Hi, several drivetrain plants want to try our crack-finding software, but we have no machine to put it in. I need a floor-standing AI inspection cell for constant-velocity joint housings after magnetic particle treatment. Today people turn each part by hand under UV light. The cell should take in a wet, magnetised part, look all round the outside and into the open end, give a verdict and hand the part back. The first units have to reach users soon, and they'll change as we learn. Plan on 12 a year.

The parts are 69 mm across the bell, 167 mm long and up to 3 kg, and arrive open end down. The stem has a 32 mm journal from 101 to 127 mm above the rim, then a 28 mm spline up to 153 mm. The test fluid glows under 365 nm light. I want indications 0.1 mm wide found, a verdict within half a second of the last picture, and one part a minute. Fluid must stay off the electrics and the floor, and a power cut or stop must never drop a part.

On site we get 1.2 m of width, 1.4 m of depth and 2.1 m of height. Keep it under 280 kg so two people can roll it into place. A loaded part's rim should sit between 900 and 1,150 mm above the floor. The front 250 mm of the frame's footprint has to stay clear up to 350 mm, because a return conveyor runs there. Supply is 220 V single phase, 1,500 W at most, plus air at 0.5 MPa and Ethernet. The line fences the loading side and gives us a guard contact, and the cell has to stop with it.

The designer's answer:

**Seeing the whole part**

The part arrives rim down, so its inside faces the floor. A camera underneath would see it, but fluid would run onto the lens. I lift the part by its stem instead, tilt it 45 degrees and turn it, so that a camera on an adjustable arm looks into the bell. A second camera beside the spindle watches the outside of the bell during a turn. The jaws hide the stem, so the part is set down at three angles and that camera takes the stem with the jaws lifted away.

The side camera covers 170 mm of height. With the long side of a 12 MP sensor upright, that is about 4,000 pixels, or 0.0425 mm each. A 0.1 mm indication that faces the camera is then about 2.4 pixels wide: enough to start on, but not proof. Where the three stem views meet, the surface is turned 60 degrees away, which leaves at most 1.2 pixels; six views would give about 2. The bell passes at 61 mm/s as it turns, so an exposure must stay under 0.7 ms to smear less than a pixel. Three UV lamps give the light, and the largest rides on its own slide so its height can follow the part.

**Getting it there**

A robot arm could do all the carrying, but it would sweep through the space that cameras and lamps need. From the table to the spindle, each move can be a straight line between two fixed ends, which suits air cylinders with end switches. One gripper running from the table to the spindle doesn't work either, because it would meet the spindle's own gripper at nearly the same height. So the front gripper carries the part 275 mm into the booth, and a low shuttle takes it another 250 mm to the spindle.

Loading is onto a three-station turntable, so parts can be changed while another is inspected. The front lift needs only 50 mm: the rim rises to 1,083 mm and clears the shuttle's nest, at 1,048 mm, by 35 mm. At the top, the open jaws still reach 13 mm below the tip of a standing part. That is acceptable because they open across its path, but table and shuttle may move only with the jaws open. The inner lift needs 75 mm, which puts its jaws 10 mm above the standing part and leaves the stem free for the camera.

Each finger closes with 74 N into a 60 degree vee, which gives 74 N on each of four flanks. At a wet friction of 0.2 that holds 4 × 74 × 0.2 = 59 N against the part's 29 N. The vee is stepped to grip journal and spline together, and slotted nitrile pads let the fluid out. Tilted, a 3 kg part loads the jaws with about 21 N × 53 mm = 1.1 N m. They can resist about 74 N × 39 mm = 2.9 N m before the grip runs off the end of the pads.

**Table, tower and tilt**

A motor hung below the table would go through the drip tray, so it stands beside the table and drives it by chain. The 60 W gearmotor gives 16 N m, or about 45 N m after the 15 and 45 tooth sprockets and their losses, far more than the table asks. At that torque it pulls the chain with 16 N m / 30.5 mm = 520 N. The small sprocket therefore has its own shaft in two 6205 bearings, and the gearhead only passes on torque. A cone pin then sets the station. With 157 N behind it and a friction of 0.25, it turns the table with 157 / tan(21.4° + 14°) × 0.125 m = 27.6 N m, with the motor's brake released.

The spindle must stop at any height to suit the cameras, which a plain cylinder can't do. It rides on two 16 mm rods, moved by a 16 × 4 lead screw. At 750 rpm the stepper gives 0.5 N m, so 2π × 0.5 × 0.35 / 0.004 m = 275 N. Carriage, head and part weigh about 17 kg, or 167 N. At 35 % efficiency the screw holds itself when power goes.

For the tilt, a 32 mm cylinder pushes with 402 N on an effective lever of at least 70 mm, giving 28 N m. Head and part ask 16 to 18 N m over the whole swing. The spindle's hoses hang in a loop, so it turns 180 degrees each way and reverses. A stop ring meets buffers at 215 degrees, before the hoses pull taut.

**Standing over a conveyor, with fluid over a computer**

Legs at the loading edge would stand in the conveyor's space. The 350 mm bay therefore overhangs, on three 45 degree braces. Behind its front face, 287 mm stays free whichever way the casters point, and the braces' lowest fittings are about 410 mm up.

The frame is light T-slot profile in 6063-T6. A welded frame would be stiff, but each change after a user's trial would mean cutting and drilling it. The frame takes 17.8 m of 40 × 80 at 3.6 kg/m and 11.1 m of 40 × 40 at 2.0 kg/m, 86 kg in all.

Computer and controls sit low in the base. A 14 litre tray hangs over them and a tray that takes 4 litres to its brim, but only 2.7 to its screw holes, lies under the turntable. Both fall 1 degree to a drain cock, and the control cover has a closed top with vents in its sides. A sheet cap lies on the rail at each end of the turntable, under its feet. One edge is turned up, and the other hangs into the bay's tray. The booth's front rail lies under the bed's base plate, which drains onto the rear cap. Sealant closes the caps' ends, the feet and the joint to that plate.

**Making twelve a year**

Nothing here justifies a mould or a die. All profiles but the mitred braces are sawn square, because their ends butt against neighbours or take flat caps, and the cores that take end bolts are tapped M8. Most flat structural parts are laser-cut 6061 plate with milled holes and seats, while jaws and thicker brackets are milled from block. Bearing seats on the spindles are ground. The drip trays are 2 mm 5052 sheet, bent and then welded at the ends, so they stay bare. The rail caps are bent from the same sheet, and the floor angles from 5 mm steel, zinc-plated. Nests are acetal. Walls are black 6 mm acrylic, and most slide into the profile slots in foam strips. Cylinders, grippers, ball bushings, motors, optics and nearly all the controls are bought.

**Air, wires and stopping**

Two valve rows sit high in front of the rear wall, on a steel plate that hangs from the top rail. Tubes run along the roof rails or down that wall, and hang in loops to whatever moves. A stop button or the line's guard drops motors, lamps and most of the air. The jaws are fed ahead of the dump valve through bistable valves, so they keep their grip. Check valves hold the lifts and the tilt. Air that came back with reset would send the lifts and the index pin to their rest positions, and a rising lift can crush a finger. So reset moves nothing: the dump valve opens only with the start button, which also restarts the cycle.

**Building and servicing it**

Slot nuts go into the profiles first. Base and controls come next, then the booth frame. Bed, shuttle, tower and head, still without the spindle's motor, are built on the bench and slide in from the front before the bay goes on. Turntable, transfer and camera arm follow, then the booth's tray and the valves, and last the roof, side panes and left wall. The floor angles go on at the site. The bed shifts 15 mm each way by a hand screw, to line its nest up with the transfer, and is then locked. The left wall unscrews for work on the tower, side camera and valves.

**Check against the brief**

- Space: met. About 1,070 mm wide, 1,255 mm deep and 1,845 mm high, with buttons, casters and fittings, before the line's own plugs.
- Mass under 280 kg: met by estimate, at 220 to 240 kg, and about 9 kg more with the props on. Weigh the first unit.
- Rim height: met, 1,033 mm.
- Conveyor space: met, 287 mm deep and about 410 mm high.
- 3 kg part: met by calculation in grip, tower and tilt; the lifts pull up with 189 N against about 50 N. The wet friction is to be tested.
- Power: met. Computer 550 W, 24 V supply about 270 W and gearmotors about 240 W make 1,060 W. Ethernet comes in at the line socket on the rear rail.
- One part a minute: to be tested. I estimate the moves at about 43 s, which leaves 17 s for valves, settling and exposures. Three more stem views would take 10 to 12 s of that.
- All round the outside and into the open end: not met yet. The flat shoulders behind the bell and at the journal's foot lie nearly edge-on to the side camera, and the stem's end faces away from it, so a camera that looks down on all three has to be added. The view into the bell is to be tested.
- 0.1 mm indications: not met yet on the stem, which needs the six views. Elsewhere to be tested at 0.7 ms; if that is too dark, the spindle must stop for each picture.
- Verdict in half a second: to be tested. The graphics card is in the cell, so no picture waits for a network.
- No dropped part: not met yet, and still to be tested by cutting power and air with a part in each gripper. If the shop's air fails too, the jaws hold only as long as their seals keep the trapped air in. A plant-wide power cut stops the compressor too, so both grippers need closing springs that alone hold a wet 3 kg part at any tilt. Opening against them may take a bigger bore, whose weight the lifts must carry. The tilt also sinks as its trapped air leaks, and could push the part against the shuttle and out of the jaws, so it needs a lock that closes by spring and holds the head's 18 N m. Room for it has still to be found beside the short tilt cylinder.
- Fluid: off the electrics and off the floor by design, to be tested. Each drain cock needs a hose back to the line's test bench, which the line has to supply and the model doesn't show. The open slots of the 40 mm rails ahead of both trays would catch drips as parts pass over, so these rails are covered. Parts cross them between 65 and 262 mm left of the cell's middle, and the caps reach from 48 to 322 mm. The caps lie flat, so a film stays on them and needs wiping.
- Guard contact: met by design, in series with both stop buttons. How fast each motion stops is to be measured.

The overhang costs stability. I estimate that the cell tips at about 11 degrees forward with the casters swung inward, so it must be rolled on level floor. A caster can still catch on a sill, so two wheeled props come in the box. Each is 1 m of 40 × 80 profile with the legs' foot plate and caster, and is held 5 mm off the floor by four M8 screws in the front slot of a bay post. The table motor's cable crosses the front of the left post, up to about 910 mm above the floor. So a 15 mm aluminium strip, 190 mm long, lies between each prop and its post from 920 mm up, and the screws go through it. At 2,500 N a screw and a friction of 0.15 they hold 4 × 2,500 × 0.15 = 1,500 N, against about 600 N when a prop takes a quarter of the cell. The props put the tipping line 405 mm further forward. With the centre of mass about 1 m up, the cell then tips at about 31 degrees.

The props stand in the conveyor's space, so its stretch there must stay out until the rear legs are anchored to the floor and the props are off. For that, a steel angle on each rear leg takes an M10 floor anchor. A 100 kg person hanging on the bay's edge would pull each angle up with no more than 981 N × 406 / 724 / 2 = 275 N. The bay's front is open, so people depend on the line's fence, and shop light can reach the booth; the fence may need to shade it. The tower stands free on its rods, so its settling time before a sharp picture must be measured. The arm's friction joints carry up to about 4 N m and should hold about 5, which is thin and needs a hold test.

The gripper springs, the tilt's lock and the camera that looks down aren't yet in the model that follows. All of them hold up its release, so please don't put a cell to work without them. The props aren't in the model either, and no cell should be rolled without them.

design.py (build123d, millimetres) builds the pieces and their assembly, and ends with product, the parts list, where each made piece names the folder of its shop programs. Part 1 of 6:

FILE: design.py
"""Crack inspection cell for joint housings: loading bay with turntable and transfer, dark booth with tilting spindle and optics."""

import functools
import math
from collections import defaultdict
from contextlib import contextmanager

from build123d import *


# ---- Frame: x from the middle, y from the front of the legs, z from the floor
CELL = 40  # one cell of the profile
SLOT, LIP, CAVITY, SLOT_DEPTH, CORE, CORNER_R = 8.2, 4.5, 20, 12.2, 6.8, 3  # 40 series, slot 8, core for M8
CORNER_VOID, CORNER_WALL = 6, 2  # the light section's hollow corners
CORES = (-CELL / 2, CELL / 2)
WIDTH, DECK, TOP, FOOT, TIE = 940, 880, 1840, 115, 150
BAY, DEPTH = 350, 800
OUTER, SIDE, INNER = WIDTH / 2, WIDTH / 2 - CELL / 2, WIDTH / 2 - CELL
LEG_X, SILL, HEAD = INNER, DECK - 2 * CELL, TOP - 2 * CELL
DIVIDER_X, MID_POST_Y, ROOF_RAIL_X, DECK_RAIL_Y = 92, 490, 100, 640
BOLT_SEAT, END_TAP = 14, 28  # depth of an end bolt's seat, and of its thread
BRACKET, BRACKET_WALL, BRACKET_WIDTH = 40, 5, 36
BRACE_RUN, BRACE_BOLT_Y, BRACE_GRIP = 335, -296, 19
ANGLE_LEG, ANGLE_HOLE, ANGLE_T, ANGLE_R, ANGLE_WIDTH = 55, 41, 5, 8, 38
CLEAT_LEG, CLEAT_HOLE = 118, 98  # the angle over each brace
KEY_HOLE, KEY_SPOT = 8, (10, 22)  # the hole for the key, and its spot face: across, and deep from the brace's upper face
SPARE_NUT_X = (350, 371)
STUB, CAP_T, FOOT_T = 45, 3, 12
ANCHOR_LEGS, ANCHOR_HOLE, ANCHOR_SCREW_Z = (65, 310), 45, (250, 290)  # the angles that hold the rear legs to the floor
CAP_PIN, CAP_PIN_LAND = (CORE + 0.04, 8), 1.5  # an end cap's pins, and the lands of a wide cap's diamond pin
WHEEL_D, WHEEL_W, TRAIL = 75, 30, 36
PANEL_T, PANEL_IN, PANE_T, SHEET_T = 6, 10, 4, 2
GASKET_W, GASKET_IN, GASKET_EDGE = 9, 13, 2.3  # free sizes on the panel; the slot squeezes lips and back by 27 %, and a soaped panel slides in with 160 N
CLIP, CLIP_H = 24, 18
PANE_X = SIDE + CLIP / 2
HINGE_Z, TIE_MOUNT_Z, PANE_CLIP_Y = (905, 1325, 1725), (1080, 1210, 1445, 1670), -250
CHAIN_PANE_Z, LEFT_PANE_Z, LEFT_CLIP_Z, CHAIN_CLIP_Z = (888, 988), 998, (1030, 1400), 960
RIGHT_CLIP_Z = (1100, 1320, 1540)  # behind the front post
WALL_LAP, BAY_FLOOR = 32, ((116, 426), (-342, -8))
STOP_Y, STOP_Z, STOP_PLATE_T, OPERATOR_HOLES = -272, 1060, 4, (150, CELL)
NAMEPLATE, NAMEPLATE_AT = (346, 104), (-247, 816)
SIGN, SIGN_AT = (410, 630), (198, 1425)

# ---- Drip trays, which also shut the deck from below
FALL, PAN_SCREW_Z = 1, SILL + CELL / 2  # slope of their floors, in degrees
DRIP, DRIP_Z = (WIDTH + 2 * SHEET_T, 560, 86), 746  # width, length and walls; height of the floor's middle
BAY_DRIP, BAY_DRIP_AT = (BAY - 2 * CELL, 494, 35), (-179, 795)
RAIL_CAP, RAIL_CAP_LIP = (274, 9), (23, -54)  # length and upstand; place and lower edge of the lip that hangs into the tray
APRON, APRON_Z, APRON_RISE, APRON_RELIEF = (2 * INNER - 4, 76), 781, 2, 3  # the lips at the booth tray's ends
GROMMET_X, GROMMET_OUT, GROMMET_HOLE, GROMMET_BORE = (370, -300), 40, 44, 36
DRAIN_D, DRAIN_HOLE, DRAIN_IN, DRAIN_Y, BAY_DRAIN_Y = 16, 16.5, 26, -150, 70

# ---- Turntable
TABLE_X, TABLE_Y, NEST_R, STATIONS = -185, -175, 85, 3
LINE_X = TABLE_X + NEST_R  # both grippers and the shuttle's nest lie on this line
PLATE_T = 12
TABLE_PLATE, TABLE_Z, TABLE_POSTS, TABLE_POST_D = (200, 340), 992, (178, BAY - CELL), 18
POST_FOOT, POST_FOOT_H, POST_FOOT_HOLES = (60, 30, 10), 18, 42
DISC_D, DISC_Z, DISC_BOLT_R, SPIGOT_D = 290, 1018, 22, 20
NEST_D, NEST_T, NEST_HOLES, POCKET_D, FLAG_R = 108, 7, (84, 44), 71, 75
PART_Z, DISC_DRAIN = DISC_Z + PLATE_T + 3, 20  # a drain under each nest
TABLE_SPACER, TABLE_BOLT_R, TABLE_FLANGE_D, TABLE_JOURNAL = 7, 40, 94, 25.01  # ground to k5 for two 6205
TABLE_BEARING_Z = TABLE_Z + 3 - 2 * 15 - TABLE_SPACER  # underside of the lower 6205
CHAIN_PITCH, ROLLER_D, TOOTH_W, TEETH, LINKS = 12.7, 7.9, 7.2, (45, 15), 66  # ANSI 40 chain
CHAIN_PIN = (4, 16.6)  # its riveted pins, which stand out of the plates
PINION_LIP = 1.5  # under the pinion's bearings; the chain's pins and connecting link pass beneath it
SPROCKET_Z, HUB = TABLE_BEARING_Z - TABLE_SPACER, 25  # upper face of the sprockets, and their length
CHAIN_SPAN, TABLE_WASHER = 220, 4
MOTOR_SHAFT, MOTOR_SHAFT_D, PINION_END = 38, 15, 910  # the gearhead's own shaft, and the height at which the pinion shaft ends
MOTOR_BOSS, PINION_HEAD, PINION_KEYWAY, PINION_RELIEF = 3, (31, 2), (5, 9.8), (20.4, 3)  # keyway DIN 6885 for a 15 shaft: width, and reach from the axis
INDEX_R, INDEX_ANGLE, INDEX_D, INDEX_STROKE, INDEX_NOSE, INDEX_BODY, INDEX_HOLES = 125, 90, 16, 25, 26, (40, 55), 30
GUARD_POST, GUARD_TO_CHAIN, GUARD_TO_WHEEL = 37, 8.5, 7.5  # the last two from the pitch line
MOTOR_X, MOTOR_PLATE_Z, STRIP_T = TABLE_X - CHAIN_SPAN, 990, 6
MOTOR_BOLTS = 104 / math.sqrt(2)  # 90 mm gearhead: four holes on a 104 circle
MOTOR_POST_X, MOTOR_POST_Y, MOTOR_POST_D, OUTRIGGER_Y = (-487, -340), 160, 16, 230

# ---- Transfer and grippers
COLUMN_X, COLUMN_TOP, BEAM_Z = 66, 1412, 1372
BEAM_X = COLUMN_X - 1.5 * CELL
RODLESS, RODLESS_COVER, RODLESS_OUT, CARRIAGE_LONG, TRANSFER = 560, 45, 57, 130, 275  # length and stroke
CARRIAGE_HOLES, LIFT_PLATE_T = (112, 76), 8
GUIDED, GUIDED_HEAD, GUIDED_RODS, GUIDED_PLATE = (42, 93), 38, 64, (38, 91, 10)  # guided cylinder, 25 bore
GUIDED_HOLES, GUIDED_HOLE_Z, GUIDED_END_HOLES = 36, (22, 66), (26, 36)
FRONT_LIFT, FRONT_LIFT_Z, FRONT_GAP = 50, 1342, 15
INNER_LIFT, INNER_LIFT_Z, LAMP_LIFT, LAMP_LIFT_Z, GAP = 75, 1356, 100, 1624, 6  # strokes
GRIPPER, GRIPPER_HOLES, JAW_STROKE, GRIPPER_PLATE_T = (72, 65, 46), (56, 54), 20, 10  # wide gripper, 20 bore
FINGER_X, FINGER_T, FINGER_W, FINGER_LOW, FINGER_HOLE_Z = 62, 12, 40, -114, (-60, -98)
JAW_Z, JAW_OPEN = (-120, -79), 41
GRIP, VEE_ANGLE, JAW_W, JAW_STEP_Z, STEM_D = 17, 60, 46, -93, (32, 28)  # each jaw closes by GRIP onto the journal and the spline
PAD_W, PAD_T, PAD_H, PAD_Z, PAD_SLOT, PAD_PITCH = 14, 2, (22, 12), (-108, -86), (9, 2), 4.6
DOWEL, DOWEL_SPAN, DOWEL_SLOT, PILOT = (4, 20), 44, 5, (12, 3)

# ---- Bed and shuttle
SUB_BASE, SUB_BASE_T = ((-428, 60), (2, 658)), 10
BED, BED_Z = ((-410, -74), (40, 620)), 968
BED_TOP = BED_Z + PLATE_T
ROD_D, BUSH_AXIS, BUSH_W, BUSH_HOLES = 16, 19, 50, 36  # ball bushing blocks for 16 mm rod
SHORT_BUSH, LONG_BUSH = (44, 34), (100, 60)  # length, and pitch of the holes along it
CROSS_Z, CROSS_Y, CROSS_BUSH_X, STAND_X, STAND_T = BED_Z - BUSH_AXIS, (80, 560), (-375, -100), (-420, 40), 16
SHIFT, SHIFT_Y, SHIFT_NUT_X, SHIFT_LEAD, SHIFT_D, SHIFT_FLANGE, SHIFT_LOCK_X = 15, 180, -105, 2, 12, 2, 4
SHIFT_END_PLAY, SHIFT_HUB = 0.4, 16  # of the screw in its stand, until the set screw locks it; depth of the knob's bore
RAIL_X, RAIL_LONG, RAIL_HOLES, RAIL_H, SHUTTLE_HOLES = (-190, -102), 400, (12.5, 137.5, 262.5, 387.5), 32, (26, 50)
RAIL_MID = sum(RAIL_X) / 2
PLACE_Y, SHUTTLE, SHUTTLE_T, SHUTTLE_PLATE = TABLE_Y + TRANSFER, 250, 8, ((-112, 66), 120)  # stroke
SHUTTLE_Z = BED_TOP + RAIL_H
BLUE_NEST, BLUE_HOLES, CHEEK_T = (132, 116, 20), (104, 88), 8
SUMP, SUMP_DRAIN, DRIP_SLOT = (50, 4), 6, (24, (60, 390))  # the nest's sump (across, floor), its drain
LEAD_IN, LEAD_IN_ANGLE, POCKET_LEAD = 7, 30, 1.2  # the cheeks' cone catches a part that comes 5 mm aside
PUSH_Z, NOSE_Y, REST_Y, LUG_T, NOSE_NUT, FLOATER = BED_TOP + 16, 452, 600, 12, 8, 28

# ---- Tower, tilting head and spindle
SPINDLE_Y = PLACE_Y + SHUTTLE
TOWER_X, TIE_X, TOWER_SCREW_X, TOWER_RODS, TOWER_TOP, TIE_D = -325, -393, -365, 250, 1592, 12
TOWER, TOWER_BUSH_Z, TOWER_PLATE, TOWER_PLATE_Z = 150, 1474, (20, 300), (1408, 1538)
TOWER_FACE = TOWER_X + BUSH_AXIS + TOWER_PLATE[0]
TOWER_NOTCH, CABLE_POST, CABLE_POST_AT = (-392, 96), (14, 20, 36), (-309, 221)
STOP_T, UPSTAND, SWITCH_LONG, OVERRUN = 20, ((26, 44), 14), 19.2, 7  # the stops lie OVERRUN beyond the working travel
LEAD, NUT_HOLES, STEPPER_HOLES, STEPPER_PILOT, STEPPER_GAP = 4, (32, 26), 47.14, 38.1, 55  # Tr16x4; NEMA 23
FIXED_D, FIXED_FLANGE, FIXED_LONG, FIXED_BOLT_R, FIXED_RING = 34, (42, 10), 17, 21, (-19, 11)  # fixed bearing unit FK10
ROD_SEAT, FLOAT_LIP, FLOAT = 3, 1.5, 1  # depth of a guide rod's seat; the lip under the floating bearing, and its room over it
PILLOW_AXIS, PILLOW_HOLES, PILLOW_SET, PIVOT_D, PIVOT_Z = 28, 80, 13.5, 20, 1482
PIVOT = (TOWER_FACE + PILLOW_AXIS, SPINDLE_Y, PIVOT_Z)
SUPPORT_AXIS, SUPPORT_HOLES, SUPPORT_SPAN = 31, 42, 130
BACK_T, BACK_Z, HEAD_W = 15, (1421, 1536), 170
BACK_X = PIVOT[0] + SUPPORT_AXIS
SHELF_Z, SHELF_T, SHELF_END, GUSSET_T, GUSSET = 1510, 16, -50, 8, (92, 89)
SHELF_SCREWS, GUSSET_SCREW_Z, GUSSET_SCREW_X = (-40, 0, 40), (1440, 1485), 65
SPIN_SPACER, SPIN_WASHER, SPIN_BOLT_R, SPIN_FLANGE_D, SPIN_JOURNAL = 10, 4, 27, 66, 15.01  # ground to k5 for two 6002
SPIN_BEARING_Z = SHELF_Z - 24  # underside of the lower 6002
SPIN_WASHER_Z = SPIN_BEARING_Z + 2 * 9 + SPIN_SPACER
FLAG_D, FLAG_BORE, FLAG_FLAT, FLAG_T, FLAG_LUG, FLAG_H, FLAG_POCKET = 25, 15.2, 6.1, 4, ((15, 20), 11), 30, (45, 9)
SPIN_NUT_Z, FLAG_SEAT = SPIN_WASHER_Z + SPIN_WASHER + FLAG_T, (-5, 7)  # the flat on the spindle, from the locknut's face
RING_SEAT, RING_PLAY, RING_T, RING_TAIL, RING_RELIEF = (60, 2.5), 0.3, 8, (42, 8), 3  # the stop ring
SPIN_STOP, RING_MEET, BUFFER, BUFFER_R, KEEPER = 215, 30, (16, 6), 39, (8.4, 24, 2)  # the lug meets the ring's dog at RING_MEET degrees between their middles
RING_SWING = SPIN_STOP - 180 + RING_MEET
SPIGOT, ENCODER_HOLES = (8, 3), 44
SPIN_POST, SPIN_POSTS, SPIN_PLATE_T, SPIN_OFFSET = 40, ((-58, 42), 100), 10, 15
SPIN_BOLTS = 94 / math.sqrt(2)  # 80 mm gearhead: four holes on a 94 circle
TILT_Y, TRUNNION, TILT_PIN, TILT_STROKE = SPINDLE_Y - 55, (-318, 1367), (-241, 1405), 60  # stroke
TILT_REACH = math.dist(TRUNNION, TILT_PIN)
HANGER_T, HANGER_SPAN, HANGER_SCREW_Z, LEVER_SCREW_Z = 10, 50, (1418, 1438), (1428, 1440)
OPTICS_REACH, OPTICS_TURN, OPTICS_W, SIDE_CAMERA_Z, SIDE_LAMP_Z = 215, 15, 64, 1130, 1185  # second camera and its lamp

# ---- Lamp slide
LAMP_X, LAMP_SCREW_Y, LAMP_RODS, LAMP_SLIDE, LAMP_BUSH_Z = 400, 380, 140, 380, 1640
LAMP_LIFT_X, LAMP_PLATE_Z, LAMP_FOOT_Y = 345, (1582, 1740), 220
LAMP_FRONT = LAMP_SCREW_Y - 106  # front edge of the carriage plate
LAMP_HANGER_X = (325, 350)

# ---- Camera arm
ARM_X, ARM_FOOT, ARM_FOOT_HOLES, PEDESTAL_D, PEDESTAL_H = 388, (84, 84, 10), (68, CELL), 66, 55
SWIVEL_H, SHOULDER, LINK, FOREARM, WRIST_BAR = 62, (70, 18), 200, 70, 230
ARM_W, BAR_T, BOSS_D, WRIST_D, WRIST_STOP = 28, 8, 50, 25, 17
HEADING, LINK_RISE, FOREARM_DROP, AIM = 22, 48, 45, 41
HEAD_CAMERA, HEAD_LAMP = (19, 68), (-29, -54)  # ahead of the wrist bar, and above it
CAMERA, CAMERA_AXIS, CAMERA_HOLES, LAMP_HOLES = 29, 20, 20, 40

# ---- Controls
TRAY_Y, TRAY_LONG, TRAY_W, TRAY_RIM, TRAY_T, TRAY_R, TRAY_Z = 580, WIDTH - 4, 320, 40, 5, 8, TIE + 2 * CELL
COVER_X, COVER_H, COVER_T, COVER_LOW, VENT = (-120, 400), 175, 1.5, 16, (70, 5)
ENTRY, ENTRY_Y, ENTRY_BORE = (12, 56, 52), (-36, -8), 38
DIN_X, DIN_Y, DIN_LONG = 140, 70, 510
DRIVER_X, DRIVER_Y, DRIVER_HOLES, COMPUTER_X, COMPUTER_HOLES = (-30, 110), -90, 112, -300, (250, 220)
BOARD, BOARD_HOLES, BOARD_X, STANDOFF = (180, 70), (170, 60), 285, 6
BOARD_OUTPUTS, BOARD_INPUTS, BOARD_SUPPLY = ((-40, -27), (40, -27)), (20, 27), (-70, 27)  # middles of its terminal blocks
VALVE_X, VALVE_Z, VALVE_PITCH, VALVE_HOLES, VALVE_BASE = -290, (1690, 1570), 19, 132, 21
VALVE_H, CHECK_T = 27, 14  # a valve, and the check plate under it
HUB_X, HUB_Z, HUB_LONG, HUB_SOCKETS = (-130, -85), 1640, 166, 12
VALVE_PLATE, VALVE_PLATE_T = ((-380, -60), (1510, 1835)), 4

X, Y, Z, ORIGIN = Vector(1, 0, 0), Vector(0, 1, 0), Vector(0, 0, 1), Vector(0, 0, 0)
PITCH = {3: 0.5, 4: 0.7, 5: 0.8, 6: 1.0, 8: 1.25, 10: 1.5, 12: 1.75}
CLEARANCE = {3: 3.4, 4: 4.5, 5: 5.5, 6: 6.6, 8: 9, 10: 11}
COUNTERBORE = {3: 6.5, 4: 8, 5: 10, 6: 11, 8: 14}
COUNTERSINK = {4: 9.2, 5: 11.4, 6: 13.6}
PLAY = 0.05  # running clearance, off the shaft
EDGE_BREAK = 0.3  # on cut edges that a hand meets
CUT = Mode.SUBTRACT
PROFILE, ALU, SHEET_ALU, STEEL = "aluminium 6063-T6", "aluminium 6061-T6", "aluminium 5052-H32", "mild steel S235"
CLEAR, DARK, BLACK, BRIGHT = "aluminium", "#1c2022 paint", "black plastic", "stainless steel"


# ======================================================================== features

PIECES, MAKERS, WORK = {}, {}, {}


def piece(name, **entry):
    """Lists a piece. Its shape carries its holes, its threads and its blank (the body before the first hole)."""
    def listed(build):
        @functools.cache
        @functools.wraps(build)
        def make():
            WORK.update(holes=[], threads=[], blank=None)
            shape = build()
            shape.holes, shape.threads, shape.blank = WORK["holes"], WORK["threads"], WORK["blank"] or shape
            return shape
        PIECES[name], MAKERS[name] = entry if "bought" in entry else {"folder": build.__name__.removeprefix("make_"), **entry}, make
        return make
    return listed


def made(name, material=ALU, finish=CLEAR):
    return piece(name, material=material, finish=finish)


def bought(name, label, finish, grams, **more):
    return piece(name, bought=label, finish=finish, grams=grams, **more)


def both(size):
    return (-size / 2, size / 2)


def grid(xs, ys, zs):
    """Every point with these coordinates; each may be one number or several."""
    xs, ys, zs = (v if isinstance(v, (tuple, list)) else (v,) for v in (xs, ys, zs))
    return [Vector(x, y, z) for x in xs for y in ys for z in zs]


def circle(radius, count, z=0, start=0):
    return [Vector(radius, 0, z).rotate(Axis.Z, start + 360 * k / count) for k in range(count)]


def block(xs, ys, zs, mode=Mode.ADD, r=0, along=Axis.Z):
    """A box between limits, with its edges along one axis rounded by r."""
    with BuildPart(mode=Mode.PRIVATE) as box:
        with Locations((sum(xs) / 2, sum(ys) / 2, sum(zs) / 2)):
            Box(*(abs(b - a) for a, b in (xs, ys, zs)))
        if r:
            fillet(box.edges().filter_by(along), r)
    add(box.part, mode=mode)


def boss(points, way, d, length, mode=Mode.ADD):
    with Locations(*[Plane(Vector(p), z_dir=way) for p in (points if isinstance(points, list) else [points])]):
        Cylinder(d / 2, length, align=(Align.CENTER, Align.CENTER, Align.MIN), mode=mode)


def outline(corners, plane=Plane.XY):
    """A sketch through corners (u, v) or (u, v, radius)."""
    with BuildSketch(plane, mode=Mode.PRIVATE) as face:
        Polygon(*[c[:2] for c in corners], align=None)
        for c in corners:
            if len(c) > 2:
                fillet(face.vertices().sort_by_distance((*c[:2], 0))[0], c[2])
    return face.sketch


def turned(corners, mode=Mode.ADD):
    """A body of revolution about Z from (diameter, z) corners."""
    revolve(outline([(d / 2, z) for d, z in corners], Plane.XZ), Axis.Z, mode=mode)


def hole(points, way, d, depth, **feature):
    """Holes from points on a face, along way; listed for the machine shop."""
    points = [Vector(p) for p in (points if isinstance(points, list) else [points])]
    WORK["blank"] = WORK["blank"] or BuildPart._get_context().part
    WORK["holes"] += [{"at": p, "way": way, "d": d, "depth": depth, **feature} for p in points]
    boss(points, way, d, depth, CUT)
    return points


def thread(start, way, d, length, male=False, pitch=None):
    WORK["threads"].append({"male": male, "d": d, "pitch": pitch or PITCH[d], "from": list(Vector(start)), "to": list(Vector(start) + way * length)})


def tapped(points, way, m, depth, blind=False, pitch=None):
    """Threads at the major diameter; a blind one is drilled three pitches deeper."""
    pitch = pitch or PITCH[m]
    points = hole(points, way, m, depth, tap=pitch, blind=blind)
    for p in points:
        thread(p, way, m, depth, pitch=pitch)
    if blind:
        boss(points, way, round(m - pitch + 0.001, 1), depth + 3 * pitch, CUT)


def passing(points, way, m, depth, sunk=0):
    """Clearance holes for screws of size m; sunk is the depth of a counterbore."""
    points = hole(points, way, CLEARANCE[m], depth)
    if sunk:
        hole(points, way, COUNTERBORE[m], sunk, flat=True)


def countersunk(points, way, m, depth):
    points = hole(points, way, CLEARANCE[m], depth, countersink=COUNTERSINK[m])
    with Locations(*[Plane(p, z_dir=way) for p in points]):
        Cone(COUNTERSINK[m] / 2, CLEARANCE[m] / 2, (COUNTERSINK[m] - CLEARANCE[m]) / 2, align=(Align.CENTER, Align.CENTER, Align.MIN), mode=CUT)


def lead_in(points, way, d, lead):
    with Locations(*[Plane(p, z_dir=way) for p in points]):
        Cone(d / 2 + lead, d / 2, lead, align=(Align.CENTER, Align.CENTER, Align.MIN), mode=CUT)


def seat(points, way, d, depth, through=False, lead=0.4):
    """An H7 bore with a lead-in."""
    lead_in(hole(points, way, d, depth, fit=True, flat=not through, lead=lead), way, d, lead)


def hexagon(at, way, flats, length, mode=Mode.ADD):
    with BuildSketch(Plane(Vector(at), z_dir=way), mode=Mode.PRIVATE) as face:
        RegularPolygon(flats / 2, 6, major_radius=False)
    extrude(face.sketch, length, mode=mode)


def break_edges(t):
    """Chamfers where a cut face meets one of the two skins of a sheet or plate, t thick."""
    skins = [set(face.edges()) for face in faces() if face.area > t / 2 * sum(edge.length for edge in face.edges())]
    chamfer([edge for edge in edges() if sum(edge in skin for skin in skins) == 1], EDGE_BREAK)


def port(points, way):
    tapped(points, way, 5, 5)


# ======================================================================== standard parts

CAP_HEAD = {3: (5.5, 2.5), 4: (7, 3), 5: (8.5, 4), 6: (10, 5), 8: (13, 6)}  # head diameter, key
BUTTON_HEAD = {3: (5.7, 1.65, 2), 4: (7.6, 2.2, 2.5), 5: (9.5, 2.75, 3)}  # diameter, height, key
NUT = {4: (7, 3.2), 6: (10, 5.2)}  # across flats, height
BEARING = {"6205": (25, 33.6, 52, 15), "6002": (15, 20.4, 32, 9), "6000": (10, 15.1, 26, 8)}  # bore, inner ring, outside, width
SCREW_NORM = {"Cap": "ISO4762", "Button": "ISO7380", "Sunk": "ISO10642", "Set": "ISO4026"}


def make_screw(kind, m, length):
    tip = [(m, -length + min(0.12 * m, 0.6)), (m - 2 * min(0.12 * m, 0.6), -length), (0, -length)]
    with BuildPart() as part:
        if kind == "Cap":
            d, key = CAP_HEAD[m]
            turned([(0, m), (d - 0.17 * m, m), (d, 0.9 * m), (d, 0), (m, 0), *tip])
            hexagon((0, 0, m), -Z, key, 0.55 * m, CUT)
        elif kind == "Button":
            d, high, key = BUTTON_HEAD[m]
            turned([(0, high), (0.45 * d, high), (0.9 * d, 0.4 * high), (d, 0.15 * high), (d, 0), (m, 0), *tip])
            hexagon((0, 0, high), -Z, key, 0.6 * high, CUT)
        elif kind == "Sunk":
            turned([(0, 0), (2.24 * m, 0), (m, -0.62 * m), *tip])
            hexagon(ORIGIN, -Z, CAP_HEAD[m][1] - 1, 0.4 * m, CUT)
        else:
            turned([(0, 0), (m, 0), *tip])
            hexagon(ORIGIN, -Z, m / 2, 0.45 * m, CUT)
    return part.part


def make_nut(m):
    with BuildPart() as part:
        hexagon(ORIGIN, Z, *NUT[m])
        boss(ORIGIN, Z, m, NUT[m][1], CUT)
    return part.part


def make_ring(bore, outside, width):
    with BuildPart() as part:
        turned([(bore, 0), (outside, 0), (outside, width), (bore, width)])
    return part.part


def make_dowel(d, length):
    with BuildPart() as part:
        turned([(0, 0), (d - 0.8, 0), (d, 0.4), (d, length - 0.4), (d - 0.8, length), (0, length)])
    return part.part


def standard(name, label, build, *sizes):
    if name not in PIECES:
        piece(name, bought=label, finish=BRIGHT)(lambda: build(*sizes))
    return name


def make_slot_nut(m):
    """Nut for slot 8, whose sprung ball keeps it where it is put; the profile's face is z = 0, and the slot runs along y."""
    half = [(3.9, -1), (3.9, -LIP), (7.5, -LIP), (7.5, -8), (5, -10.5)]
    with BuildPart() as part:
        extrude(outline(half + [(-u, v) for u, v in half[::-1]], Plane.XZ), m + 2, both=True)
        boss((0, m / 2 + 2.5, -10.5), -Z, 3, SLOT_DEPTH - 10.5)  # the ball, drawn as a stud
        tapped((0, 0, -1), -Z, m, 9.5)
    return part.part


@bought("Slot nut M8", "roll-in T-slot nut M8 with spring ball, slot 8", "zinc steel", 12)
def make_slot_nut_m8():
    return make_slot_nut(8)


@bought("Slot nut M5", "roll-in T-slot nut M5 with spring ball, slot 8", "zinc steel", 10)
def make_slot_nut_m5():
    return make_slot_nut(5)


# ======================================================================== frame

def profile_section(cells):
    """Outline and voids of the light 40 x 40 or 40 x 80 profile (2.0 and 3.6 kg/m), wide along x."""
    cores = [(CELL * (k - (cells - 1) / 2), 0) for k in range(cells)]
    half = [(SLOT / 2, 0), (SLOT / 2, LIP), (CAVITY / 2, LIP), (CAVITY / 2, LIP + 3), (CAVITY / 2 + LIP + 3 - SLOT_DEPTH, SLOT_DEPTH)]
    groove = [(u, CELL / 2 - v) for u, v in half] + [(-u, CELL / 2 - v) for u, v in half[::-1]]
    with BuildSketch(mode=Mode.PRIVATE) as face:
        RectangleRounded(CELL * cells, CELL, CORNER_R)
        with Locations(*[Pos(*c) * Rot(Z=a) for c in cores for a in (0, 180)], Pos(*cores[0]) * Rot(Z=90), Pos(*cores[-1]) * Rot(Z=-90)):
            Polygon(*groove, align=None, mode=CUT)
        with Locations(*cores):
            Circle(CORE / 2, mode=CUT)
        with GridLocations(*(size - 2 * CORNER_WALL - CORNER_VOID for size in (CELL * cells, CELL)), 2, 2):
            RectangleRounded(CORNER_VOID, CORNER_VOID, CORNER_R - CORNER_WALL, mode=CUT)
        if cells == 2:
            Polygon((12.5, -5), (12.5, 5), (7, 10.5), (7, 17), (-7, 17), (-7, 10.5), (-12.5, 5), (-12.5, -5), (-7, -10.5), (-7, -17), (7, -17), (7, -10.5), align=None, mode=CUT)
    return face.sketch


MEMBERS = {}


def member(name, cells, length):
    MEMBERS[name] = (cells, length)
    return made(name, PROFILE)


def profile(name, tap_ends=(), flat_bolts=(), edge_bolts=()):
    """A length of profile along z. Its cores are tapped at tap_ends (0: start, 1: end); end bolts of other members pass
    through it from +y at flat_bolts (x, z), or from +x at the heights edge_bolts."""
    cells, length = MEMBERS[name]
    with BuildPart() as part:
        extrude(profile_section(cells), length)
        for end in tap_ends:
            tapped(grid(both(CELL) if cells == 2 else 0, 0, end * length), -Z if end else Z, 8, END_TAP)
        if flat_bolts:
            passing([(x, CELL / 2, z) for x, z in flat_bolts], -Y, 8, CELL, sunk=BOLT_SEAT)
        if edge_bolts:
            passing([(cells * CELL / 2, 0, z) for z in edge_bolts], -X, 8, cells * CELL, sunk=BOLT_SEAT)
    return part.part


@member("Leg", 2, SILL - FOOT)
def make_leg():
    return profile("Leg", tap_ends=[0], edge_bolts=[TIE - FOOT + CELL + v for v in both(CELL)])


@member("Front tie rail", 2, WIDTH - 4 * CELL)
def make_front_tie_rail():
    return profile("Front tie rail", tap_ends=[0, 1], edge_bolts=[INNER - CELL + DIVIDER_X])


@member("Rear tie rail", 2, WIDTH - 4 * CELL)
def make_rear_tie_rail():
    return profile("Rear tie rail", tap_ends=[0, 1])


@member("Divider", 1, SILL - TIE - 2 * CELL)
def make_divider():
    return profile("Divider", tap_ends=[0, 1])


@member("Post", 1, TOP - SILL)
def make_post():
    return profile("Post", edge_bolts=[z + v for z in (CELL, HEAD - SILL + CELL) for v in both(CELL)])


@member("Cross rail", 2, 2 * INNER)
def make_cross_rail():
    return profile("Cross rail", tap_ends=[0, 1])


@member("Sill rail", 2, 2 * INNER)
def make_sill_rail():
    return profile("Sill rail", tap_ends=[0, 1], edge_bolts=[INNER + DIVIDER_X])


@member("Side rail", 2, DEPTH - 2 * CELL)
def make_side_rail():
    return profile("Side rail")


@member("Right side rail", 2, DEPTH - 2 * CELL)
def make_right_side_rail():
    return profile("Right side rail", edge_bolts=[MID_POST_Y - CELL])


@member("Mid post", 1, HEAD - DECK)
def make_mid_post():
    return profile("Mid post", tap_ends=[0, 1])


@member("Bay deck rail", 2, BAY - CELL)
def make_bay_deck_rail():
    return profile("Bay deck rail", flat_bolts=[(x, BAY - 1.5 * CELL) for x in both(CELL)])


@member("Bay roof rail", 2, BAY - CELL)
def make_bay_roof_rail():
    return profile("Bay roof rail")


@member("Bay centre rail", 2, BAY - 2 * CELL)
def make_bay_centre_rail():
    return profile("Bay centre rail")


@member("Deck rail", 1, 2 * INNER)
def make_deck_rail():
    return profile("Deck rail")


@member("Roof rail", 1, DEPTH - 2 * CELL)
def make_roof_rail():
    return profile("Roof rail")


@member("Roof cross rail", 1, INNER - ROOF_RAIL_X - CELL / 2)
def make_roof_cross_rail():
    return profile("Roof cross rail")


@member("Outrigger", 1, STUB)
def make_outrigger():
    return profile("Outrigger")


BRACE_LONG = BRACE_RUN * math.sqrt(2)
CLEAT_Z = SILL - BRACE_RUN + CELL * math.sqrt(2)  # where the brace's upper face meets the leg
BRACE_PLACE = Plane((0, 0, SILL - BRACE_RUN), x_dir=X, z_dir=Z - Y).location * Pos(0, CELL / 2, 0)


@member("Brace", 1, BRACE_LONG)
def make_brace():
    with BuildPart() as part:
        extrude(profile_section(1), BRACE_LONG)
        split(bisect_by=Plane((0, -CELL / 2, 0), z_dir=Z - Y))
        split(bisect_by=Plane((0, -CELL / 2, BRACE_LONG), z_dir=-Z - Y))
        # the bolt into the bay rail stands square to the upper mitre
        up, mitre = (Y + Z).normalized(), (BRACE_PLACE.inverse() * Pos(0, BRACE_BOLT_Y, SILL)).position
        passing(mitre - up * 48, up, 8, 48, sunk=48 - BRACE_GRIP)
        # a straight key reaches the cleat's upper screw through the floor of the slot, where a spot face starts the drill square
        level, entry = (Z - Y).normalized(), (BRACE_PLACE.inverse() * Pos(0, -CLEAT_HOLE, CLEAT_Z + CLEAT_HOLE)).position
        across, deep = KEY_SPOT
        hole(entry - level * across / 2, level, across, deep + across / 2, flat=True)
        hole(entry + level * deep, level, KEY_HOLE, CELL)
    return part.part


@made("Brace angle", SHEET_ALU)
def make_brace_angle():
    """Lies in the 135 degree corner of leg and brace, which is the origin."""
    slope, inset = ANGLE_LEG / math.sqrt(2), ANGLE_T / math.sqrt(2)
    corners = [(0, -ANGLE_LEG), (0, 0, ANGLE_R + ANGLE_T), (-slope, slope), (-slope - inset, slope - inset),
               (-ANGLE_T, -ANGLE_T * math.tan(math.pi / 8), ANGLE_R), (-ANGLE_T, -ANGLE_LEG)]
    with BuildPart() as part:
        extrude(outline(corners, Plane.YZ), ANGLE_WIDTH / 2, both=True)
        passing((0, 0, -ANGLE_HOLE), -Y, 8, ANGLE_T)
        passing((Z - Y).normalized() * ANGLE_HOLE, (-Y - Z).normalized(), 8, ANGLE_T)
    return part.part


@made("Brace cleat", SHEET_ALU)
def make_brace_cleat():
    """Lies in the 45 degree corner between leg and brace, which is the origin."""
    slope, inset = CLEAT_LEG / math.sqrt(2), ANGLE_T / math.sqrt(2)
    corners = [(0, CLEAT_LEG), (0, 0, ANGLE_R + ANGLE_T), (-slope, slope), (inset - slope, slope + inset),
               (-ANGLE_T, ANGLE_T / math.tan(math.pi / 8), ANGLE_R), (-ANGLE_T, CLEAT_LEG)]
    with BuildPart() as part:
        extrude(outline(corners, Plane.YZ), ANGLE_WIDTH / 2, both=True)
        passing((0, 0, CLEAT_HOLE), -Y, 8, ANGLE_T)
        passing((Z - Y).normalized() * CLEAT_HOLE, (Y + Z).normalized(), 8, ANGLE_T)
    return part.part


@bought("Corner bracket", "die-cast corner bracket 40 x 40 for slot 8", "#b9bbbc paint", 48)
def make_corner_bracket():
    """Its legs run along +x and +z."""
    with BuildPart() as part:
        extrude(outline([(0, 0), (BRACKET, 0), (BRACKET, BRACKET_WALL), (BRACKET_WALL, BRACKET), (0, BRACKET)], Plane.XZ), BRACKET_WIDTH / 2, both=True)
        block((BRACKET_WALL, BRACKET), both(BRACKET_WIDTH - 8), (BRACKET_WALL, BRACKET), CUT)
        passing((CELL / 2, 0, 0), Z, 8, BRACKET_WALL)
        passing((0, 0, CELL / 2), X, 8, BRACKET_WALL)
    return part.part


def make_end_cap(cells):
    """A wide cap is located by its round pin; the diamond pin grips only across the profile, and takes up the scatter of the cores' pitch."""
    d, long = CAP_PIN
    with BuildPart() as part:
        block(both(CELL * cells), both(CELL), (0, CAP_T), r=CORNER_R)
        boss((CORES[0] if cells == 2 else 0, 0, 0), -Z, d, long)  # a ribbed pin, drawn plain
        if cells == 2:
            with BuildSketch():
                with Locations((CORES[1], 0)):
                    Circle(d / 2)
                    Polygon((CAP_PIN_LAND / 2, -d / 2), (d / 3, 0), (CAP_PIN_LAND / 2, d / 2), (-CAP_PIN_LAND / 2, d / 2), (-d / 3, 0), (-CAP_PIN_LAND / 2, -d / 2), align=None, mode=Mode.INTERSECT)
            extrude(amount=-long)
    return part.part


@bought("End cap", "profile end cap 40 x 40, nylon", BLACK, 6, material="PA6")
def make_small_end_cap():
    return make_end_cap(1)


@bought("Wide end cap", "profile end cap 40 x 80, nylon", "#3c4048 plastic", 12, material="PA6")
def make_wide_end_cap():
    return make_end_cap(2)


@made("Foot plate")
def make_foot_plate():
    with BuildPart() as part:
        block(both(2 * CELL), both(CELL), (0, FOOT_T), r=CORNER_R)
        passing(grid(both(CELL), 0, 0), Z, 8, FOOT_T, sunk=8.5)
        tapped(ORIGIN, Z, 12, FOOT_T)
    return part.part


@made("Floor angle", STEEL, "zinc steel")
def make_floor_angle():
    """Stands on the floor against a rear leg, whose face is x = 0, and takes an M10 floor anchor."""
    out, up = ANCHOR_LEGS
    with BuildPart() as part:
        extrude(outline([(0, 0, ANGLE_R + ANGLE_T), (out, 0), (out, ANGLE_T), (ANGLE_T, ANGLE_T, ANGLE_R), (ANGLE_T, up), (0, up)], Plane.XZ), ANGLE_WIDTH / 2, both=True)
        passing(grid(0, 0, ANCHOR_SCREW_Z), X, 8, ANGLE_T)
        passing((ANCHOR_HOLE, 0, 0), Z, 10, ANGLE_T)
    return part.part


CASTER = "swivel caster 75 mm with brake, M12 stem, 150 kg"
AXLE = Vector(TRAIL, 0, WHEEL_D / 2 - FOOT + FOOT_T)


@bought("Caster fork", CASTER, "zinc steel", 330)
def make_caster_fork():
    cheek = [(-28, -14), (30, -14), (TRAIL + 20, AXLE.Z - 14, 12), (TRAIL - 16, AXLE.Z - 14, 12), (-28, -26, 6)]
    with BuildPart() as part:
        turned([(0, 15), (12, 15), (12, 0), (56, 0), (66, -3), (68, -6), (66, -9), (58, -11), (66, -14), (66, -18), (0, -18)])
        for y in both(WHEEL_W + 9):
            extrude(outline(cheek, Plane.XZ.offset(y)), 1.5, both=True)
        boss(AXLE - Y * 25, Y, 8, 50)
        for way in (Y, -Y):
            hexagon(AXLE + way * 21, way, 13, 5)  # the axle bolt's head and nut
        extrude(outline([(26, -14), (56, -19), (72, -42), (82, -42), (82, -45), (70, -45), (54, -22), (26, -18)], Plane.XZ), 12, both=True)  # brake pedal
        thread(ORIGIN, Z, 12, 15, male=True)
    return part.part


@bought("Caster wheel", CASTER, "black rubber", 140, material="PA6")
def make_caster_wheel():
    half = [(8, 18), (18, 18), (20, 9), (52, 9), (56, WHEEL_W / 2), (WHEEL_D - 8, WHEEL_W / 2), (WHEEL_D - 2, 11), (WHEEL_D, 5)]
    with BuildPart() as part:
        turned(half + [(d, -z) for d, z in half[::-1]])
    return part.part


LOW_OPENING, HIGH_OPENING = SILL - TIE - 2 * CELL, HEAD - DECK
OPENINGS = {"Left front panel": (INNER - 1.5 * CELL + DIVIDER_X, LOW_OPENING), "Right front panel": (INNER - 1.5 * CELL - DIVIDER_X, LOW_OPENING),
            "Rear wall": (2 * INNER, HIGH_OPENING),
            "Right front wall": (MID_POST_Y - 1.5 * CELL, HIGH_OPENING), "Right rear wall": (DEPTH - MID_POST_Y - 1.5 * CELL, HIGH_OPENING)}


def slot_panel(name):
    """Fills an opening, and reaches into the slots all round."""
    with BuildPart() as part:
        block(*[(-PANEL_IN, size + PANEL_IN) for size in OPENINGS[name]], both(PANEL_T))
    return part.part


def make_gasket(name):
    # four mitred lengths of U-strip, drawn as one band
    with BuildPart() as part:
        block(*[(-GASKET_IN, size + GASKET_IN) for size in OPENINGS[name]], both(GASKET_W))
        chamfer(edges().filter_by(Plane.XY), GASKET_EDGE)
        block(*[(0, size) for size in OPENINGS[name]], both(GASKET_W), CUT)
        add(slot_panel(name), mode=CUT)
    return part.part


for opening, sizes in OPENINGS.items():
    run = round(2 * (sum(sizes) + 4 * GASKET_IN), -1)
    bought(f"{opening} gasket", f"cellular EPDM U-strip for 6 mm panels in slot 8, {run:.0f} long", "black rubber", round(0.009 * run), material="foam")(lambda name=opening: make_gasket(name))

PANEL, SMOKED = "#151a19 plastic", "#3a3d3e plastic"


@made("Left front panel", "acrylic", PANEL)
def make_left_front_panel():
    return slot_panel("Left front panel")


@made("Right front panel", "acrylic", PANEL)
def make_right_front_panel():
    return slot_panel("Right front panel")


@made("Rear wall", "acrylic", BLACK)
def make_rear_wall():
    return slot_panel("Rear wall")


LEFT_WALL_SCREWS = grid(0, (CELL / 2, DEPTH - CELL / 2), (DECK + 60, (DECK + HEAD) / 2, HEAD - 60)) + grid(0, DEPTH / 2, (DECK - CELL / 2, HEAD + CELL / 2))


@made("Left wall", "acrylic", BLACK)
def make_left_wall():
    """Screwed over the outside of the frame; it comes off for work on tower, side camera, valves and hubs."""
    with BuildPart() as part:
        block((0, PANEL_T), (CELL - WALL_LAP, DEPTH - CELL + WALL_LAP), (DECK - WALL_LAP, HEAD + WALL_LAP), r=3, along=Axis.X)
        passing(LEFT_WALL_SCREWS, X, 6, PANEL_T)
    return part.part


@made("Right front wall", "acrylic", BLACK)
def make_right_front_wall():
    return slot_panel("Right front wall")


@made("Right rear wall", "acrylic", BLACK)
def make_right_rear_wall():
    return slot_panel("Right rear wall")


ROOF_SCREWS = grid((-380, 0, 380), (-BAY + CELL / 2, CELL / 2, DEPTH - CELL / 2), 0)


@made("Roof", SHEET_ALU, DARK)
def make_roof():
    front, rear, gap = -BAY + 8, DEPTH - 8, 1
    right = [(INNER - gap, front), (INNER - gap, -BAY + CELL + gap), (SIDE, -BAY + CELL + gap), (SIDE, -gap), (INNER - gap, -gap), (INNER - gap, CELL + gap),
             (SIDE, CELL + gap), (SIDE, DEPTH - CELL - gap), (INNER - gap, DEPTH - CELL - gap), (INNER - gap, rear)]
    with BuildPart() as part:
        extrude(outline(right + [(-u, v) for u, v in right[::-1]]), SHEET_T)
        break_edges(SHEET_T)
        passing(ROOF_SCREWS, Z, 5, SHEET_T)
    return part.part


@bought("Panel clip", "panel mounting block 24 x 24, nylon, with M5 nut", BLACK, 12, material="PA6-GF30")
def make_panel_clip():
    """Stands on a slot at z = 0; the pane lies on its +x face."""
    with BuildPart() as part:
        block(both(CLIP), both(CLIP_H), (0, CLIP + 6), r=2, along=Axis.X)
        passing((0, 0, CLIP + 6), -Z, 5, CLIP + 6, sunk=CLIP - 4)
        tapped((CLIP / 2, 0, CLIP - 4), -X, 5, 7)
    return part.part


@bought("Tie mount", "cable tie mount 24 x 16, nylon, for an M5 screw", "white plastic", 4, material="PA6")
def make_tie_mount():
    with BuildPart() as part:
        block(both(24), both(16), (0, 9), r=2)
        block(both(24), both(6), (5, 7.5), CUT)
        passing(Z * 9, -Z, 5, 9, sunk=5)
    return part.part


UPPER_CLIPS = [(0, z, -Y) for z in HINGE_Z[1:]] + [(PANE_CLIP_Y, HEAD, -Z)]
PANE_CLIPS = {  # (y, z) of each clip's foot, and the way it stands
    "Right pane": UPPER_CLIPS + [(0, HINGE_Z[0], -Y), (PANE_CLIP_Y, DECK, Z)] + [(CELL - BAY, z, Y) for z in RIGHT_CLIP_Z],
    "Left pane": UPPER_CLIPS + [(0, LEFT_CLIP_Z[0], -Y)] + [(CELL - BAY, z, Y) for z in LEFT_CLIP_Z],
    "Chain pane": [(0, CHAIN_CLIP_Z, -Y), (CELL - BAY, CHAIN_CLIP_Z, Y), (TABLE_Y, DECK, Z)]}


def pane_holes(name):
    return [Vector(0, y, z) + way * (CLIP - 4) for y, z, way in PANE_CLIPS[name]]


def side_pane(name, heights):
    with BuildPart() as part:
        block((0, PANE_T), (-BAY + CELL + 2, -2), heights, r=3, along=Axis.X)
        passing(pane_holes(name), X, 5, PANE_T)
    return part.part


@made("Right pane", "acrylic", SMOKED)
def make_right_pane():
    return side_pane("Right pane", (DECK + 2, HEAD - 2))


@made("Left pane", "acrylic", SMOKED)  # ends above the plate of the turntable's motor
def make_left_pane():
    return side_pane("Left pane", (LEFT_PANE_Z, HEAD - 2))


@made("Chain pane", "acrylic", SMOKED)  # shuts the side of the chain drive, under the motor's plate
def make_chain_pane():
    return side_pane("Chain pane", CHAIN_PANE_Z)


BAY_FLOOR_SCREWS = grid((BAY_FLOOR[0][0] + 16, sum(BAY_FLOOR[0]) / 2, BAY_FLOOR[0][1] - 16), (CELL / 2 - BAY, -CELL / 2), 0)


@made("Bay floor", SHEET_ALU)  # shuts the bay's dry side from below
def make_bay_floor():
    with BuildPart() as part:
        block(*BAY_FLOOR, (0, SHEET_T), r=3)
        break_edges(SHEET_T)
        passing(BAY_FLOOR_SCREWS, Z, 5, SHEET_T)
    return part.part


def pan_section(size, top, inset=0):
    """(x, z) from one wall's top round to the other's, inset from the outside. The floor falls toward +x, through the origin."""
    half, fall, r = size[0] / 2 - inset, math.radians(FALL), 2 * SHEET_T - inset
    return [(-half, top), *[(x, inset / math.cos(fall) - x * math.tan(fall), r) for x in (-half, half)], (half, top)]


def pan_screws(size, z):
    return grid(0, (30 - size[1] / 2, 0, size[1] / 2 - 30), PAN_SCREW_Z - z)


def pan_drain(size, y):
    """On the underside, by the low wall."""
    return Rot(Y=FALL) * Pos(size[0] / 2 - DRAIN_IN, y, 0)


def pan(size, z, drain_y):
    """Floor and two walls; the ends are welded on."""
    wide, long, high = size
    drain = pan_drain(size, drain_y)
    with BuildPart() as part:
        extrude(outline(pan_section(size, high) + pan_section(size, high, SHEET_T)[::-1], Plane.XZ), long / 2, both=True)
        break_edges(SHEET_T)
        for way in (X, -X):
            passing([p + way * wide / 2 for p in pan_screws(size, z)], -way, 5, SHEET_T)
        hole(drain.position, drain.z_axis.direction, DRAIN_HOLE, SHEET_T)
    return part.part


@made("Drip tray", SHEET_ALU)
def make_drip_tray():
    """Hangs under the whole booth, over computer and controls, and holds 14 litres."""
    return pan(DRIP, DRIP_Z, DRAIN_Y)


def apron_end(top):
    """(x, z) round an end of the booth's tray; its lip lies between two reliefs, and is drawn up to top."""
    ear, root, half = SILL - 2 - DRIP_Z, APRON_Z - DRIP_Z - 3 * SHEET_T, APRON[0] / 2
    right = [(half + APRON_RELIEF, ear), (half + APRON_RELIEF, root, 1), (half, root, 1), (half, top)]
    return pan_section(DRIP, ear) + right + [(-c[0], *c[1:]) for c in right[::-1]]

def apron_grommet(out, x):
    """On the lip's upper face."""
    return Pos(x, 0, APRON_Z - DRIP_Z) * Rot(X=out * APRON_RISE) * Pos(0, out * GROMMET_OUT, 0)


APRON_BEND_Z = APRON_Z - DRIP_Z - 2 * SHEET_T


def apron(out, grommet_x):
    """y = 0 lies on the tray. The lip drains inward, and leaves slots under 20 to the rails: no hand passes, and all that moves lies over 120 behind them."""
    t, rise, high = SHEET_T, math.radians(APRON_RISE), APRON_Z - DRIP_Z
    edge, eye = (APRON[1] * math.cos(rise), high + APRON[1] * math.sin(rise)), apron_grommet(out, grommet_x)
    lip = [(0, APRON_BEND_Z), (0, high, 2 * t), edge, (edge[0] + t * math.sin(rise), edge[1] - t * math.cos(rise)),
           (t, high + t * math.tan(rise) - t / math.cos(rise), t), (t, APRON_BEND_Z)]
    with BuildPart() as part:
        extrude(outline(apron_end(APRON_BEND_Z), Plane.XZ), t, dir=Y * out)
        extrude(outline([(out * c[0], *c[1:]) for c in lip], Plane.YZ), APRON[0] / 2, both=True)
        break_edges(t)
        hole(eye.position, -eye.z_axis.direction, GROMMET_HOLE, t)
    return part.part


@made("Front apron", SHEET_ALU)
def make_front_apron():
    return apron(-1, GROMMET_X[0])


@made("Rear apron", SHEET_ALU)
def make_rear_apron():
    return apron(1, GROMMET_X[1])


@made("Bay tray", SHEET_ALU)
def make_bay_tray():
    """Lies between the bay's rails, under turntable and chain, and holds 4 litres."""
    return pan(BAY_DRIP, BAY_DRIP_AT[1], BAY_DRAIN_Y)


@made("Bay tray end", SHEET_ALU)
def make_bay_tray_end():
    with BuildPart() as part:
        extrude(outline(pan_section(BAY_DRIP, BAY_DRIP[2]), Plane.XZ), SHEET_T / 2, both=True)
    return part.part


@made("Rail cap", SHEET_ALU)
def make_rail_cap():
    """Lies on a rail under the table's feet, bedded in sealant; its lip leads drips into the bay's tray, toward +y."""
    t, half, (long, rise), (lip, low) = SHEET_T, CELL / 2, RAIL_CAP, RAIL_CAP_LIP
    corners = [(-half, rise), (-half, 0, 2 * t), (lip, 0, t), (lip, low), (lip + t, low), (lip + t, t, 2 * t), (t - half, t, t), (t - half, rise)]
    with BuildPart() as part:
        extrude(outline(corners, Plane.YZ), long / 2, both=True)
        break_edges(t)
        passing(grid([a + b for a in both(TABLE_POSTS[0]) for b in both(POST_FOOT_HOLES)], 0, 0), Z, 5, t)
    return part.part


@bought("Grommet", "split cable grommet, NBR, bore 36, for a 44 hole in 2 mm sheet", "black rubber", 9, material="rubber NBR")
def make_grommet():
    """z = 0 lies on the sheet."""
    bore, d, low = GROMMET_BORE, GROMMET_HOLE, -SHEET_T
    with BuildPart() as part:
        turned([(bore, 4), (d + 4, 4), (d + 6, 2), (d + 6, 0), (d, 0), (d, low), (d + 1.5, low), (d - 2, low - 3), (bore, low - 3)])
    return part.part


@bought("Drain", "tank outlet M16x1.5 with flat flange and bonded NBR seal", BRIGHT, 18)
def make_drain():
    """z = 0 lies on the tray's floor."""
    with BuildPart() as part:
        turned([(10, 1.2), (26, 1.2), (28, 0), (DRAIN_D, 0), (DRAIN_D, -12), (10, -12)])
        hexagon(Z * 1.2, -Z, 10, 6, CUT)
        thread(ORIGIN, -Z, DRAIN_D, 12, male=True, pitch=1.5)
    return part.part


@bought("Drain cock", "mini ball cock M16x1.5 with 12 mm hose tail, NBR seals", "nickel", 65)  # drawn as one piece, open
def make_drain_cock():
    """Screws on to the outlet from below, and clamps the floor. The line's hose takes the fluid back to its test bench."""
    with BuildPart() as part:
        hexagon(ORIGIN, -Z, 22, 30)
        turned([(0, -30), (12, -30), (12, -40), (13, -40), (11, -46), (0, -46)])
        boss((0, -10, -21), -Y, 12, 7)
        block(both(5), (-21, -17), (-40, -14), r=2, along=Axis.Y)  # lever
        boss(ORIGIN, -Z, 8, 46, CUT)
        tapped(ORIGIN, -Z, DRAIN_D, 13, pitch=1.5)
    return part.part


NAMEPLATE_HOLES = grid(both(NAMEPLATE[0] - 12), both(2 * (DECK - CELL / 2 - NAMEPLATE_AT[1])), 0)


@made("Nameplate", SHEET_ALU, "#191c1b paint")
def make_nameplate():
    with BuildPart() as part:
        block(both(NAMEPLATE[0]), both(NAMEPLATE[1]), (0, SHEET_T), r=3)
        break_edges(SHEET_T)
        passing(NAMEPLATE_HOLES, Z, 5, SHEET_T)
    return part.part


@made("Sign", "acrylic", "#8d908e plastic")
def make_sign():
    with BuildPart() as part:
        block(both(SIGN[0]), both(SIGN[1]), (0, SHEET_T))
    return part.part


# ======================================================================== turntable

def tapped_post(d, length, m, depth):
    with BuildPart() as part:
        turned([(0, 0), (d - 1, 0), (d, 0.5), (d, length - 0.5), (d - 1, length), (0, length)])
        tapped(ORIGIN, Z, m, depth, blind=True)
        tapped(Z * length, -Z, m, depth, blind=True)
    return part.part


def spacer(bore, d, length):
    with BuildPart() as part:
        turned([(bore, 0), (d - 0.6, 0), (d, 0.3), (d, length - 0.3), (d - 0.6, length), (bore, length)])
    return part.part


@made("Post foot")
def make_post_foot():
    with BuildPart() as part:
        block(both(POST_FOOT[0]), both(POST_FOOT[1]), (0, POST_FOOT[2]), r=5)
        boss(ORIGIN, Z, 26, POST_FOOT_H)
        passing(grid(both(POST_FOOT_HOLES), 0, POST_FOOT[2]), -Z, 5, POST_FOOT[2])
        passing(ORIGIN, Z, 6, POST_FOOT_H, sunk=7)
    return part.part


@made("Table post")
def make_table_post():
    return tapped_post(TABLE_POST_D, TABLE_Z - DECK - SHEET_T - POST_FOOT_H, 6, 18)


TABLE_POST_AT = grid(both(TABLE_POSTS[0]), both(TABLE_POSTS[1]), 0)
TABLE_SWITCH_AT = circle(FLAG_R, STATIONS, start=60)[0]
FOOT_SCREWS = [p + X * v for p in TABLE_POST_AT for v in both(POST_FOOT_HOLES)]
INDEX_AT, INDEX_SCREWS = circle(INDEX_R, STATIONS, start=INDEX_ANGLE), grid(both(INDEX_HOLES), both(INDEX_HOLES), 0)


@made("Table plate", ALU, DARK)
def make_table_plate():
    with BuildPart() as part:
        block(both(TABLE_PLATE[0]), both(TABLE_PLATE[1]), (0, PLATE_T), r=3)
        break_edges(PLATE_T)
        seat(ORIGIN, Z, 52, 3)
        hole(ORIGIN, Z, 46, PLATE_T)
        tapped(circle(TABLE_BOLT_R, 4, start=45), Z, 6, PLATE_T)
        tapped(TABLE_SWITCH_AT, Z, 8, PLATE_T, pitch=1)
        passing([p + Z * PLATE_T for p in TABLE_POST_AT], -Z, 6, PLATE_T, sunk=6.5)
        hole([p for p in FOOT_SCREWS if abs(p.X) < TABLE_PLATE[0] / 2], Z, 10, PLATE_T)  # the way to the feet's inner screws
        seat(INDEX_AT[0], Z, INDEX_NOSE, PLATE_T)
        passing([p + INDEX_AT[0] for p in INDEX_SCREWS], Z, 5, PLATE_T)
    return part.part
